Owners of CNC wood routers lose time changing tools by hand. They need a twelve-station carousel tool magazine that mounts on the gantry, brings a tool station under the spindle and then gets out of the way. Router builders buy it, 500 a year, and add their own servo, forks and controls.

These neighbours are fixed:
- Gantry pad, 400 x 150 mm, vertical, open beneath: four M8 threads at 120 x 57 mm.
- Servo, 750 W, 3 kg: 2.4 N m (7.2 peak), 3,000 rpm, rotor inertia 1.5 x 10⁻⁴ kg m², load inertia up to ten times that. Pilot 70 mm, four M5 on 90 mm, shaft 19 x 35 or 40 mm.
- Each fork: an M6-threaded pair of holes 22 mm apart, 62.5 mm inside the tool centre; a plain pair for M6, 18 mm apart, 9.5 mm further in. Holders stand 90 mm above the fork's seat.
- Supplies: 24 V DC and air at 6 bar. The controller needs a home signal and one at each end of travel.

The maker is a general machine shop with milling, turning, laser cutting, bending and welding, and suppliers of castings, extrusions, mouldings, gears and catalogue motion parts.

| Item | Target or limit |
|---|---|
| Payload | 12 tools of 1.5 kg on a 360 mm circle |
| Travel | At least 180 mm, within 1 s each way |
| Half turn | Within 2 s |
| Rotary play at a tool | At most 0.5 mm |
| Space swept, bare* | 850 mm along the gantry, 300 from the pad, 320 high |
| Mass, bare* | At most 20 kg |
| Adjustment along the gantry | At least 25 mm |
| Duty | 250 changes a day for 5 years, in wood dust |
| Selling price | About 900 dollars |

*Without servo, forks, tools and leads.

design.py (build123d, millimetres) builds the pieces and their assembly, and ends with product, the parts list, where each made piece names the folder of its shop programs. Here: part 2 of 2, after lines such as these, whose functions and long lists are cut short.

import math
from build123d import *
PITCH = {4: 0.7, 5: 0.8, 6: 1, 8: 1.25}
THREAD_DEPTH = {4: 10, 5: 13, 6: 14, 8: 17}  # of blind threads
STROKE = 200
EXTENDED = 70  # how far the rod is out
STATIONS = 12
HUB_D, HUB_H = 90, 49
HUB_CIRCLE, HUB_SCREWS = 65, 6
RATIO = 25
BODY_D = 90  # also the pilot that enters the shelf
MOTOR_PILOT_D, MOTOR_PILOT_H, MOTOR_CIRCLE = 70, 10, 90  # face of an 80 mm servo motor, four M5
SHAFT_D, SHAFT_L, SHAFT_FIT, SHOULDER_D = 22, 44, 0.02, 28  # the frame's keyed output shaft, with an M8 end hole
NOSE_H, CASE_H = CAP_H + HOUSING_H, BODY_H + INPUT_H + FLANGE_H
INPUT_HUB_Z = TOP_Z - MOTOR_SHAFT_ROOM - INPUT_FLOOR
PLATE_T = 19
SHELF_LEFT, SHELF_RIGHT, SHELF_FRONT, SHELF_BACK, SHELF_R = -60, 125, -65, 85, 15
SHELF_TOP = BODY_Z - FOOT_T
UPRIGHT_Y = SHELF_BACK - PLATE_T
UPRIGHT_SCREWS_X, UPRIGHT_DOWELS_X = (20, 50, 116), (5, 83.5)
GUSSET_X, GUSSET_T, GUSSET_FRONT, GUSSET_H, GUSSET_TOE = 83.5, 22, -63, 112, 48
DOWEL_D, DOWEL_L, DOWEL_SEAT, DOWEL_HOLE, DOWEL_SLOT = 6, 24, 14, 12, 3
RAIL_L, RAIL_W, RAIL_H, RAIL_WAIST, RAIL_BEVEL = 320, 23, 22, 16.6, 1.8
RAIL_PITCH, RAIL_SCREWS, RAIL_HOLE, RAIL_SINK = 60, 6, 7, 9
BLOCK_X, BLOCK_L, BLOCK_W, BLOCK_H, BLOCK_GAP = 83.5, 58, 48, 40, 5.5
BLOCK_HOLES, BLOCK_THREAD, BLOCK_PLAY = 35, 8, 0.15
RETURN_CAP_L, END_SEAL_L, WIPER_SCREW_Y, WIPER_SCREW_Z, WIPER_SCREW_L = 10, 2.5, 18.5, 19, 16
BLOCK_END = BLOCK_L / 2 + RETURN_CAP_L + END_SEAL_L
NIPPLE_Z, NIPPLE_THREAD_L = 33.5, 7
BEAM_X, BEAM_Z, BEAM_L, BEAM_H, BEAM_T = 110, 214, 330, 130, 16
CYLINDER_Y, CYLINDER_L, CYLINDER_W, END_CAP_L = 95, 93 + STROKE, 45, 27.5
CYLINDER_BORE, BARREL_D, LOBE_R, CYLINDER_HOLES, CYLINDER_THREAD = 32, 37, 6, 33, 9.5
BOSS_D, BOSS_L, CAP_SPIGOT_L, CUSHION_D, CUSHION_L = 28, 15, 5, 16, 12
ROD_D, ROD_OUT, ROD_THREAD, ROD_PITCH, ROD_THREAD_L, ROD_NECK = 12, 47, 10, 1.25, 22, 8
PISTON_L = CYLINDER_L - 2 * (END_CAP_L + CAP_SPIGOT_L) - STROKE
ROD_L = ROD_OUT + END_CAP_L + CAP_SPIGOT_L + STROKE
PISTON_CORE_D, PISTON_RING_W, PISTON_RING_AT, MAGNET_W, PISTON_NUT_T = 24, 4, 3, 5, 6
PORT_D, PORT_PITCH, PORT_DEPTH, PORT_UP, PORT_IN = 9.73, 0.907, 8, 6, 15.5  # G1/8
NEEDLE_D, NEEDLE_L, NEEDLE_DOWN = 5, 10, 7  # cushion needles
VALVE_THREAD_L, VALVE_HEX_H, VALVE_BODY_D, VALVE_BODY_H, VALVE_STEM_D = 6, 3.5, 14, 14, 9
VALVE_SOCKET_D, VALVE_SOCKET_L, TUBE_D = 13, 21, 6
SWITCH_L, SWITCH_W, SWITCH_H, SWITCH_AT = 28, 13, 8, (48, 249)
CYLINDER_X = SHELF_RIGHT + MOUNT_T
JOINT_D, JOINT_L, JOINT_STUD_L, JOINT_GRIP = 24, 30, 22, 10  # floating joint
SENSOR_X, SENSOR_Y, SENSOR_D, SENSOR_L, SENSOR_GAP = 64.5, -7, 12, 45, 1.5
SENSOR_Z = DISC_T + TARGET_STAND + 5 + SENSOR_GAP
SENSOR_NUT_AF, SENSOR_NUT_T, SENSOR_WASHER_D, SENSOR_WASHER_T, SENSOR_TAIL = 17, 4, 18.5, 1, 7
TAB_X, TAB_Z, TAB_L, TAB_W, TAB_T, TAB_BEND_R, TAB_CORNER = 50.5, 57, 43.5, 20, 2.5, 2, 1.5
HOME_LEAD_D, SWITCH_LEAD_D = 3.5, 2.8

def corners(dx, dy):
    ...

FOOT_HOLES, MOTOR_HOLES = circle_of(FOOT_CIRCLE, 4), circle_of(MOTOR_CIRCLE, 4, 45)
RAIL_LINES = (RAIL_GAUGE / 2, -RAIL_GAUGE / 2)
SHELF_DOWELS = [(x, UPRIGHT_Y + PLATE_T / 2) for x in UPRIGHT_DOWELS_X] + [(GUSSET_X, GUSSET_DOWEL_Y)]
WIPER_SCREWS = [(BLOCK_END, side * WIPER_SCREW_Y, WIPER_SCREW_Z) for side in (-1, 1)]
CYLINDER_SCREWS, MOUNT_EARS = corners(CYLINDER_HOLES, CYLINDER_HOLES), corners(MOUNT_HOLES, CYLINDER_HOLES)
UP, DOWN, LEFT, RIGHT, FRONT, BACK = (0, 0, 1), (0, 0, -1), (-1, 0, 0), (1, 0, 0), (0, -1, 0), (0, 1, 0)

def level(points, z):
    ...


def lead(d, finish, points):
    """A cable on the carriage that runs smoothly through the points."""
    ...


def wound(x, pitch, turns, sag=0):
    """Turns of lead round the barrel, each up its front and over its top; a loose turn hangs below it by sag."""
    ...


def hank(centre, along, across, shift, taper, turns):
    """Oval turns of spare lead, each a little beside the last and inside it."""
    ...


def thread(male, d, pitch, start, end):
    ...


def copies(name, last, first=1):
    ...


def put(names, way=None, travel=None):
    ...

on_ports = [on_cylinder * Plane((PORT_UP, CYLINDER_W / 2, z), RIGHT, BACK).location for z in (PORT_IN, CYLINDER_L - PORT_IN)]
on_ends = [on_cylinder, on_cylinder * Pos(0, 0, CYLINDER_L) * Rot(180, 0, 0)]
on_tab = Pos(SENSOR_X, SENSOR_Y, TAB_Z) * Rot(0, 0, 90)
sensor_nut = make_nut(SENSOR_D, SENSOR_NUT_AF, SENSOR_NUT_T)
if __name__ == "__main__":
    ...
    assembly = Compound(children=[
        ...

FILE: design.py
        *[on_tab * Pos(0, 0, z) * sensor_nut for z in (TAB_T + SENSOR_WASHER_T, -SENSOR_WASHER_T - SENSOR_NUT_T)],  # Switch nut
    ])

    guide = f"profile rail and carriage 25, standard, {RAIL_L} long, 26.5 kN"
    cylinder = f"air cylinder {CYLINDER_BORE} x {STROKE}, profile barrel, cushioned, magnetic piston, 483 N at 6 bar"
    valve = "one-way flow control elbow G1/8, 6 mm tube, 10 bar"
    reed = "reed switch 24 V 50 mA with 2-core lead and spring clip for a 32 mm profile barrel"
    reducer = f"planetary reducer, frame {BODY_D}, ratio {RATIO}, 130 N m, 8 arcmin, long flanged nose, keyed shaft {SHAFT_D}, for an 80 mm servo"
    alloy, bright, gold, black = "aluminium 6061-T6", "anodised aluminium", "#a9824f anodised aluminium", "#1c1c1e anodised aluminium"

    def made(name, material, finish, **more):
        return {name: {"folder": name.lower().replace(" ", "_"), "material": material, "finish": finish, **more}}

    def bought(name, what, material, finish, grams, **more):
        return {name: {"bought": what, "material": material, "finish": finish, "grams": grams, **more}}

    def cap_threads(way):
        port = thread(False, PORT_D, PORT_PITCH, [PORT_UP, CYLINDER_W / 2, way * PORT_IN], [PORT_UP, CYLINDER_W / 2 - PORT_DEPTH, way * PORT_IN])
        needle = thread(False, NEEDLE_D, 0.5, [-NEEDLE_DOWN, CYLINDER_W / 2, way * PORT_IN], [-NEEDLE_DOWN, CYLINDER_W / 2 - NEEDLE_L - 1, way * PORT_IN])
        return [port, needle] + [thread(False, 6, 1, [x, y, 0], [x, y, way * CYLINDER_THREAD]) for x, y in CYLINDER_SCREWS]

    def block_steps(k):
        # A block is bought whole, with its balls, caps and wipers on; only its nipple is fitted here
        steps = [put(f"Runner block-{k}")]
        for end, way in ((2 * k - 1, RIGHT), (2 * k, LEFT)):
            steps += [put(f"Return cap-{end}", way, 15), put(f"End wiper-{end}", way, 15), put(copies("Wiper screw", 2 * end, 2 * end - 1), way, 20)]
        return steps + [put(f"Grease nipple-{k}", RIGHT, 15)]

    barrel_parts = ["Cylinder front cap-1", "Cylinder barrel-1", "Cylinder rear cap-1", "Rod bush-1", "Rod seal-1",
                    *copies("Cap O-ring", 2), *copies("Cushion seal", 2), *copies("Cushion needle", 2)]
    rod_parts = ["Piston rod-1", "Piston front half-1", "Piston rear half-1", "Piston magnet-1", "Piston seal-1", "Wear ring-1", "Piston nut-1"]
    case_parts = ["Reducer nose-1", "Reducer case-1", *copies("Housing screw", 4), "Access plug-1"]
    output_parts, input_parts = ["Reducer output-1", "Key-1"], ["Reducer input-1", "Clamp screw-1"]
    switch_y = CYLINDER_Y - BARREL_D / 2 - SWITCH_H / 2
    front_lead_x, rear_lead_x = CYLINDER_X + SWITCH_AT[0] + SWITCH_L / 2, CYLINDER_X + SWITCH_AT[1] - SWITCH_L / 2
    home_lead_z = SENSOR_Z + SENSOR_L + SENSOR_TAIL
    stripped_at = (296, 100, 105)
    air_inlets = [place * Pos(3 - VALVE_SOCKET_L, 0, VALVE_HEX_H + VALVE_BODY_H / 2) for place in on_ports]
    air_chambers = [place * Pos(CUSHION_D / 2 + 4, 0, END_CAP_L + 2 * CAP_SPIGOT_L) for place in on_ends]

    def located(points, zone=0.025):
        return [{"at": list(p), "position": zone} for p in points]

    product = {
        "name": "Carousel tool changer, 12 stations, on an air slide",
        "yearly": 500,
        "part_of": "CNC router",
        "stands": False,
        "mounted": ["Beam-1"],  # by the router's own four M8 screws, on ISO 7089 washers, at 18 N m
        "pieces": {
            **made("Beam", "aluminium 6063-T6", bright),
            **made("Rod anchor", alloy, bright),
            **made("Upright plate", alloy, bright),
            **made("Shelf", alloy, bright),
            **made("Gusset", alloy, bright),
            **made("Cylinder mount", alloy, black),
            **made("Sensor bracket", "structural steel S355", "#b39a5a zinc steel"),
            **made("Hub", alloy, bright),
            **made("Hub washer", "steel C45", "zinc steel"),
            **made("Tool disc", alloy, bright),
            **bought("Profile rail", guide, "bearing steel", "ground steel", 1030),
            **bought("Runner block", guide, "bearing steel", "ground steel", 470,
                     threads=[thread(False, 6, 1, [x, y, BLOCK_H], [x, y, BLOCK_H - BLOCK_THREAD]) for x, y in corners(BLOCK_HOLES, BLOCK_HOLES)]
                     + [thread(False, 3, 0.5, [end * BLOCK_L / 2, y, z], [end * (x - WIPER_SCREW_L - 2), y, z]) for end in (-1, 1) for x, y, z in WIPER_SCREWS]),
            **bought("Return cap", guide, "acetal (POM)", "#35b583 plastic", 14,
                     threads=[thread(False, 6, 0.75, [BLOCK_END - END_SEAL_L, 0, NIPPLE_Z], [BLOCK_END - NIPPLE_THREAD_L - 2, 0, NIPPLE_Z])]),
            **bought("End wiper", guide, "NBR on steel", "#d8323c plastic", 4),
            **bought("Grease nipple", guide, "brass", "nickel", 4, threads=[thread(True, 6, 0.75, [0, 0, 0], [0, 0, -NIPPLE_THREAD_L])]),
            **bought("Cylinder front cap", cylinder, "aluminium", black, 135, threads=cap_threads(1)),
            **bought("Cylinder rear cap", cylinder, "aluminium", black, 120, threads=cap_threads(-1)),
            **bought("Cylinder barrel", cylinder, "aluminium", bright, 420),
            **bought("Rod bush", cylinder, "sintered bronze", "bronze", 4),
            **bought("Rod seal", cylinder, "TPU", "black rubber", 1),
            **bought("Cap O-ring", cylinder, "rubber NBR", "black rubber", 0.3),
            **bought("Cushion seal", cylinder, "TPU", "black rubber", 0.6),
            **bought("Cushion needle", cylinder, "brass", "brass", 1.5, threads=[thread(True, NEEDLE_D, 0.5, [0, 0, -0.5], [0, 0, -NEEDLE_L])]),
            **bought("Piston rod", cylinder, "chromed steel C45", "chrome", 255,
                     threads=[thread(True, ROD_THREAD, ROD_PITCH, [0, 0, ROD_THREAD_L - ROD_L], [0, 0, -ROD_L]),
                              thread(True, ROD_NECK, 1, [0, 0, PISTON_L + CUSHION_L - 2], [0, 0, PISTON_L + CUSHION_L + PISTON_NUT_T + 1])]),
            **bought("Piston front half", cylinder, "aluminium", "aluminium", 27),
            **bought("Piston rear half", cylinder, "aluminium", "aluminium", 27),
            **bought("Piston magnet", cylinder, "ferrite", "dark grey plastic", 7),
            **bought("Piston seal", cylinder, "rubber NBR", "black rubber", 1.5),
            **bought("Wear ring", cylinder, "acetal (POM)", "white plastic", 2),
            **bought("Piston nut", cylinder, "steel", "zinc steel", 4, threads=[thread(False, ROD_NECK, 1, [0, 0, 0], [0, 0, PISTON_NUT_T])]),
            **bought("Floating joint", "floating joint M10x1.25 for a 32 bore, 5 degrees, 0.5 mm offset", "steel", "blackened steel", 70,
                     threads=[thread(True, ROD_THREAD, ROD_PITCH, [0, 0, 0], [0, 0, -JOINT_STUD_L]),
                              thread(False, ROD_THREAD, ROD_PITCH, [0, 0, JOINT_L], [0, 0, JOINT_L - JOINT_GRIP - 2])]),
            **bought("Speed valve stem", valve, "brass", "nickel", 16, threads=[thread(True, PORT_D, PORT_PITCH, [0, 0, 0], [0, 0, -VALVE_THREAD_L])]),
            **bought("Speed valve elbow", valve, "PBT", "white plastic", 4),
            **bought("Reed switch", reed, "PA6", "grey plastic", 20),
            **bought("Switch clip", reed, "acetal (POM)", "white plastic", 2, flexible=True),
            **bought("Home switch", "inductive proximity switch M12x1, 4 mm, 24 V 10 mA, with 3-core lead", "brass", "nickel", 60,
                     threads=[thread(True, SENSOR_D, 1, [0, 0, 6], [0, 0, SENSOR_L])]),
            **bought("Switch nut", "lock nut M12x1, 17 across flats", "brass", "nickel", 4, threads=[thread(False, SENSOR_D, 1, [0, 0, 0], [0, 0, SENSOR_NUT_T])]),
            **bought("Switch washer", "lock washer 12 x 18.5 x 1", "spring steel", "zinc steel", 1),
            **bought("Reducer case", reducer, "steel and aluminium", gold, 2600, inside="aluminium",
                     threads=[thread(False, 5, PITCH[5], [x, y, CASE_H], [x, y, CASE_H - THREAD_DEPTH[5]]) for x, y in MOTOR_HOLES]),
            **bought("Reducer nose", reducer, "steel and aluminium", black, 1400),
            **bought("Reducer output", reducer, "alloy steel 42CrMo4", "ground steel", 970,
                     threads=[thread(False, 8, PITCH[8], [0, 0, 0], [0, 0, THREAD_DEPTH[8]])]),
            **bought("Reducer input", reducer, "steel", "zinc steel", 190),
            **bought("Housing screw", reducer, "steel", "blackened steel", 9.6),
            **bought("Clamp screw", reducer, "steel", "blackened steel", 5),
            **bought("Access plug", reducer, "LDPE", "#2c2f34 plastic", 0.6),
            **bought("Key", reducer, "steel C45", "bright steel", 11),
            **bought("Dowel", "hardened dowel pin 6 m6 x 24, steel, ISO 8734", "hardened steel, 60 HRC", "ground steel", 5.3),
            **{name: {"bought": f"ISO4762 {size}", "finish": "blackened steel"} for name, size in {
                "Rail screw": "M6x25", "Anchor screw": "M6x16", "Upright screw": "M6x20", "Bracket screw": "M6x25", "Cylinder screw": "M6x12",
                "Disc screw": "M6x20", "Hub screw, thread lock": "M8x20"}.items()},
            **{name: {"bought": size, "finish": "zinc steel"} for name, size in {
                "Mount screw": "ISO4762 M6x20", "Foot screw": "ISO4762 M6x25", "Foot washer": "ISO7089 M6", "Target screw": "ISO4762 M5x25",
                "Tab screw": "ISO4762 M4x10", "Wiper screw": "ISO10642 M3x16", "Target nut": "ISO4032 M5", "Joint nut": "ISO4035 M10x1.25", "Anchor nut": "ISO4032 M10x1.25"}.items()},
        },
        "bodies": {
            "beam": ["Beam-1"],
            "carriage": [
                *copies("Runner block", 2), *copies("Return cap", 4), *copies("End wiper", 4), *copies("Wiper screw", 8), *copies("Grease nipple", 2),
                "Upright plate-1", "Shelf-1", "Gusset-1", *copies("Upright screw", 8), *copies("Bracket screw", 7),
                *copies("Dowel", 3), "Cylinder mount-1", *copies("Mount screw", 2), *copies("Cylinder screw", 4), *barrel_parts,
                *copies("Speed valve stem", 2), *copies("Speed valve elbow", 2), *copies("Reed switch", 2), *copies("Switch clip", 2),
                *case_parts, *copies("Foot screw", 4), *copies("Foot washer", 4),
                "Sensor bracket-1", "Home switch-1", *copies("Tab screw", 2), *copies("Switch washer", 2), *copies("Switch nut", 2)],
            "disc": [
                *output_parts, "Hub-1",
                "Hub washer-1", "Hub screw, thread lock-1", "Tool disc-1", *copies("Disc screw", HUB_SCREWS), "Target screw-1", "Target nut-1"],
            "input": input_parts,
        },
        "joins": [
            *[[name, "Shelf-1", "press"] for name in copies("Dowel", 3)],
            *[[name, "Cylinder barrel-1", "clamp"] for name in copies("Switch clip", 2)],
        ],
        "joints": [
            {"name": "slide", "type": "slide", "on": "beam", "moves": "carriage", "at": [BLOCK_X, SHELF_BACK, BEAM_Z + RAIL_LINES[0]], "axis": RIGHT,
             "range": [-EXTENDED, STROKE - EXTENDED]},
            # Turns freely as sold; on the router the servo holds it.
            {"name": "disc", "type": "hinge", "on": "carriage", "moves": "disc", "at": [0, 0, SHELF_TOP], "axis": UP},
            {"name": "input", "type": "hinge", "on": "carriage", "moves": "input", "at": [0, 0, INPUT_HUB_Z], "axis": UP},
        ],
        "stops": [{"joint": "slide", "at": -EXTENDED, "between": ["Cylinder rear cap-1", "Piston rear half-1"]},
                  {"joint": "slide", "at": STROKE - EXTENDED, "between": ["Cylinder front cap-1", "Piston front half-1"]}],
        # The input drives the disc through the reducer, and turns the same way.
        "couples": [{"follows": "input", "drive": "disc", "ratio": RATIO, "between": ["Reducer input-1", "Reducer output-1"], "unit": True}],
        # The disc axis is sold bare: the router's own 750 W servo goes on the motor flange, with its drive limited to 4.8 N m.
        # The slide's ratings are the cylinder's pull and push at 6 bar.
        "drives": [{"joint": "slide", "by": ["Piston rod-1", "Cylinder barrel-1"], "rated": 415, "peak": 483, "speed": 300, "brake": False}],
        "tools": [{"on": "Tool disc-1", "at": [0, 0, 0], "payload_kg": 18}],
        "carries": [{"on": ["Tool disc-1"], "newtons": 177}],
        # Supply: 24 V DC, 0.1 A, from the router's controller; air at 6 bar from its 5/2 valve into the two speed valves.
        # A lockable slow-start valve that also vents the cylinder is packed loose, for the air line ahead of the 5/2 valve.
        # Home switch: black 3-core lead (24 V, 0 V, signal) to the controller's home input.
        # Reed switches: a grey 2-core lead each (24 V, signal) to its "magazine out" and "magazine in" inputs.
        # The leads are shipped coiled, with bare ends. Servo, driver, 5/2 valve, fuse, guard and stop circuit belong to the router.
        "cables": [
            lead(HOME_LEAD_D, "black rubber", [
                (SENSOR_X, SENSOR_Y, home_lead_z), (SENSOR_X, SENSOR_Y, home_lead_z + 4), (65, -11, 105), (65, -22, 110), (63, -45, 108), (56, -61, 113),
                (45, -69, 122), (44, -69, 140), (50, -68, 161), (58, -62, 181), (78, -40, 225), (90, -24, 246), (105, -3, 253), (118, 21, 240), (134, 38, 211),
                *hank((127, 21, 167), (-6, 19, 28), (19, 9, 0), (0, 2, 0), 0.09, 5),
                (135, 41, 159), (132, 49, 165), (131, 52, 182), (127, 60, 203), (119, 62, 235), (107, 62, 270), (103, 62, 289), (101, 67, 303), (98, 80, 307), (91, 110, 295),
                (81, 136, 284), (77, 146, 272), (76, 148, 255)]),
            lead(1.5, "black plastic", [  # the twist tie round the hank
                (106, 0, 152), (114, 1, 150), (118, 3, 152), (123, 17, 158), (122, 21, 158), (118, 20, 155), (113, 6, 149), (113, 2, 151), (108, 0, 150)]),
            lead(SWITCH_LEAD_D, "#8d8d8a plastic", [
                (front_lead_x, switch_y, BEAM_Z), (front_lead_x + 10, switch_y, BEAM_Z), (238, 70, 212), (250, 69, 218),
                *wound(256, 8, 3, 25), *wound(280, 8, 1, 25)[:9], (286, 106, 180), (284, 100, 165), (286, 100, 141), (292, 100, 118), stripped_at]),
            *[lead(1, f"{colour} plastic", [stripped_at, end]) for colour, end in (("brown", (303, 100, 98)), ("blue", (299, 100, 94)))],
            lead(SWITCH_LEAD_D, "#8d8d8a plastic", [
                (rear_lead_x, switch_y, BEAM_Z), (rear_lead_x - 3, switch_y - 1, BEAM_Z + 3),
                *wound(366, -3.7, 7), (334, 69, 214), *wound(326, 6, 1, 18)[:12], (318, 66, 200), (302, 67, 214), *wound(294, 2, 1, 12)[:12]]),
        ],
        # Medium thread lock goes on the anchor nut and on the anchor, cylinder, tab, disc and hub screws.
        # Tightening: hub screw 18 N m; clamp screw 9 N m, once the motor is on.
        # The reducer comes whole, sealed and greased for life, with its key and plug.
        "order": [
            *[{"group": f"block {k}", "steps": block_steps(k)} for k in (1, 2)],
            {"group": "dowelled shelf", "steps": [put("Shelf-1"), put(copies("Dowel", 3), UP, 20)]},
            {"group": "air drive", "steps": [
                put(barrel_parts + rod_parts), put("Cylinder mount-1", LEFT, 125), put(copies("Cylinder screw", 4), LEFT, 25),
                put("Joint nut-1", LEFT, 25), put("Floating joint-1", LEFT, 20),
                *[put([f"Speed valve stem-{k}", f"Speed valve elbow-{k}"], FRONT, 15) for k in (1, 2)]]},
            {"group": "home sensor", "steps": [
                put("Sensor bracket-1"), put("Switch washer-1", RIGHT, 45), put("Switch nut-1", RIGHT, 45), put("Home switch-1", DOWN, 40),
                put("Switch washer-2", DOWN, 25), put("Switch nut-2", DOWN, 25)]},
            {"group": "target", "steps": [put("Target screw-1"), put("Target nut-1", DOWN, 25)]},
            {"group": "carousel", "steps": [put("Tool disc-1"), put("@target", UP, 20)]},
            put("Beam-1"), put(copies("Profile rail", 2), FRONT, 20), put(copies("Rail screw", 2 * RAIL_SCREWS), FRONT, 40),
            put("Rod anchor-1", FRONT, 30), put(copies("Anchor screw", 2), FRONT, 35), put("@block 1", RIGHT, 240), put("@block 2", RIGHT, 240),
            # The lower block has its ground edge up. The plate is held down on it while the screws are tightened, the lower four first.
            put("Upright plate-1", FRONT, 30), put(copies("Upright screw", 8), FRONT, 30),
            put("@dowelled shelf", DOWN, 20), put(copies("Bracket screw", 3), DOWN, 40),
            # The gusset's rear screws go in through the beam.
            put("Gusset-1", UP, 20), put(copies("Bracket screw", 7, 6), BACK, 85), put(copies("Bracket screw", 5, 4), DOWN, 40),
            # A 300 mm bit extension, 11 across, runs along the bare barrel to the mount screws; the switches go on after.
            put("@air drive", RIGHT, 305), put(copies("Mount screw", 2), RIGHT, 25), put("Anchor nut-1", LEFT, 20),
            put(copies("Reed switch", 2), FRONT, 15), {"put": copies("Switch clip", 2), "path": [[0, 0, 12], [0, -60, 0]]},
            put(case_parts + output_parts + input_parts, UP, 275), put(copies("Foot washer", 4), UP, 10), put(copies("Foot screw", 4), UP, 30),
            put("@home sensor", DOWN, 20), put(copies("Tab screw", 2), DOWN, 75),
            put("Hub-1", DOWN, 50), put("Hub washer-1", DOWN, 25), put("Hub screw, thread lock-1", DOWN, 40),
            put("@carousel", DOWN, 35), put(copies("Disc screw", HUB_SCREWS), DOWN, 35),
        ],
        "show": [
            {"move": {"slide": -EXTENDED, "disc": 360 / STATIONS}, "seconds": 1},
            {"move": {"slide": STROKE - EXTENDED}, "seconds": 1.2},
            {"move": {"disc": 7 * 360 / STATIONS}, "seconds": 1.6},
            {"move": {"slide": -EXTENDED}, "seconds": 1.2},
            {"move": {"slide": 0, "disc": 360}, "seconds": 1.4},
        ],
        "spec": {
            "grams": 16300,
            "size": [553, 263, 288],
            "volts": 24,
            "loads": [{"on": "Tool disc-1", "newtons": 177, "way": DOWN}, {"in": "Cylinder barrel-1", "bar": 6}],
            "mates": [["Reducer case-1", f"PCD {MOTOR_CIRCLE}"]],
            "flows": [{"of": "air", "bar": 6, "in": list(a.position), "out": list(b.position), "bore": 3} for a, b in zip(air_inlets, air_chambers)],
        },
        "tolerances": {
            "Shelf": {"general": "ISO 2768-mK", "datums": [[GUSSET_X, 0, PLATE_T], [BODY_D / 2, 0, PLATE_T / 2], [0, SHELF_BACK, PLATE_T / 2]],
                      "features": located(level(SHELF_DOWELS, PLATE_T - DOWEL_SEAT / 2)) + [{"at": [BODY_D / 2, 0, PLATE_T / 2], "size": "H7"}]},
            "Upright plate": {"general": "ISO 2768-mK", "datums": [[0, PLATE_T, 0], [0, 0, 1], [SHELF_RIGHT, PLATE_T, 1]],
                              "features": located([(UPRIGHT_DOWELS_X[1], DOWEL_HOLE / 2, PLATE_T / 2)])},
            "Gusset": {"general": "ISO 2768-mK", "datums": [[0, 0, 0], [0, UPRIGHT_Y, GUSSET_H / 2], [GUSSET_T / 2, 0, GUSSET_TOE]]},
            "Hub": {"features": [{"at": [-SHAFT_D / 2, 0, HUB_H / 2], "size": "H7"}]},
        },
    }
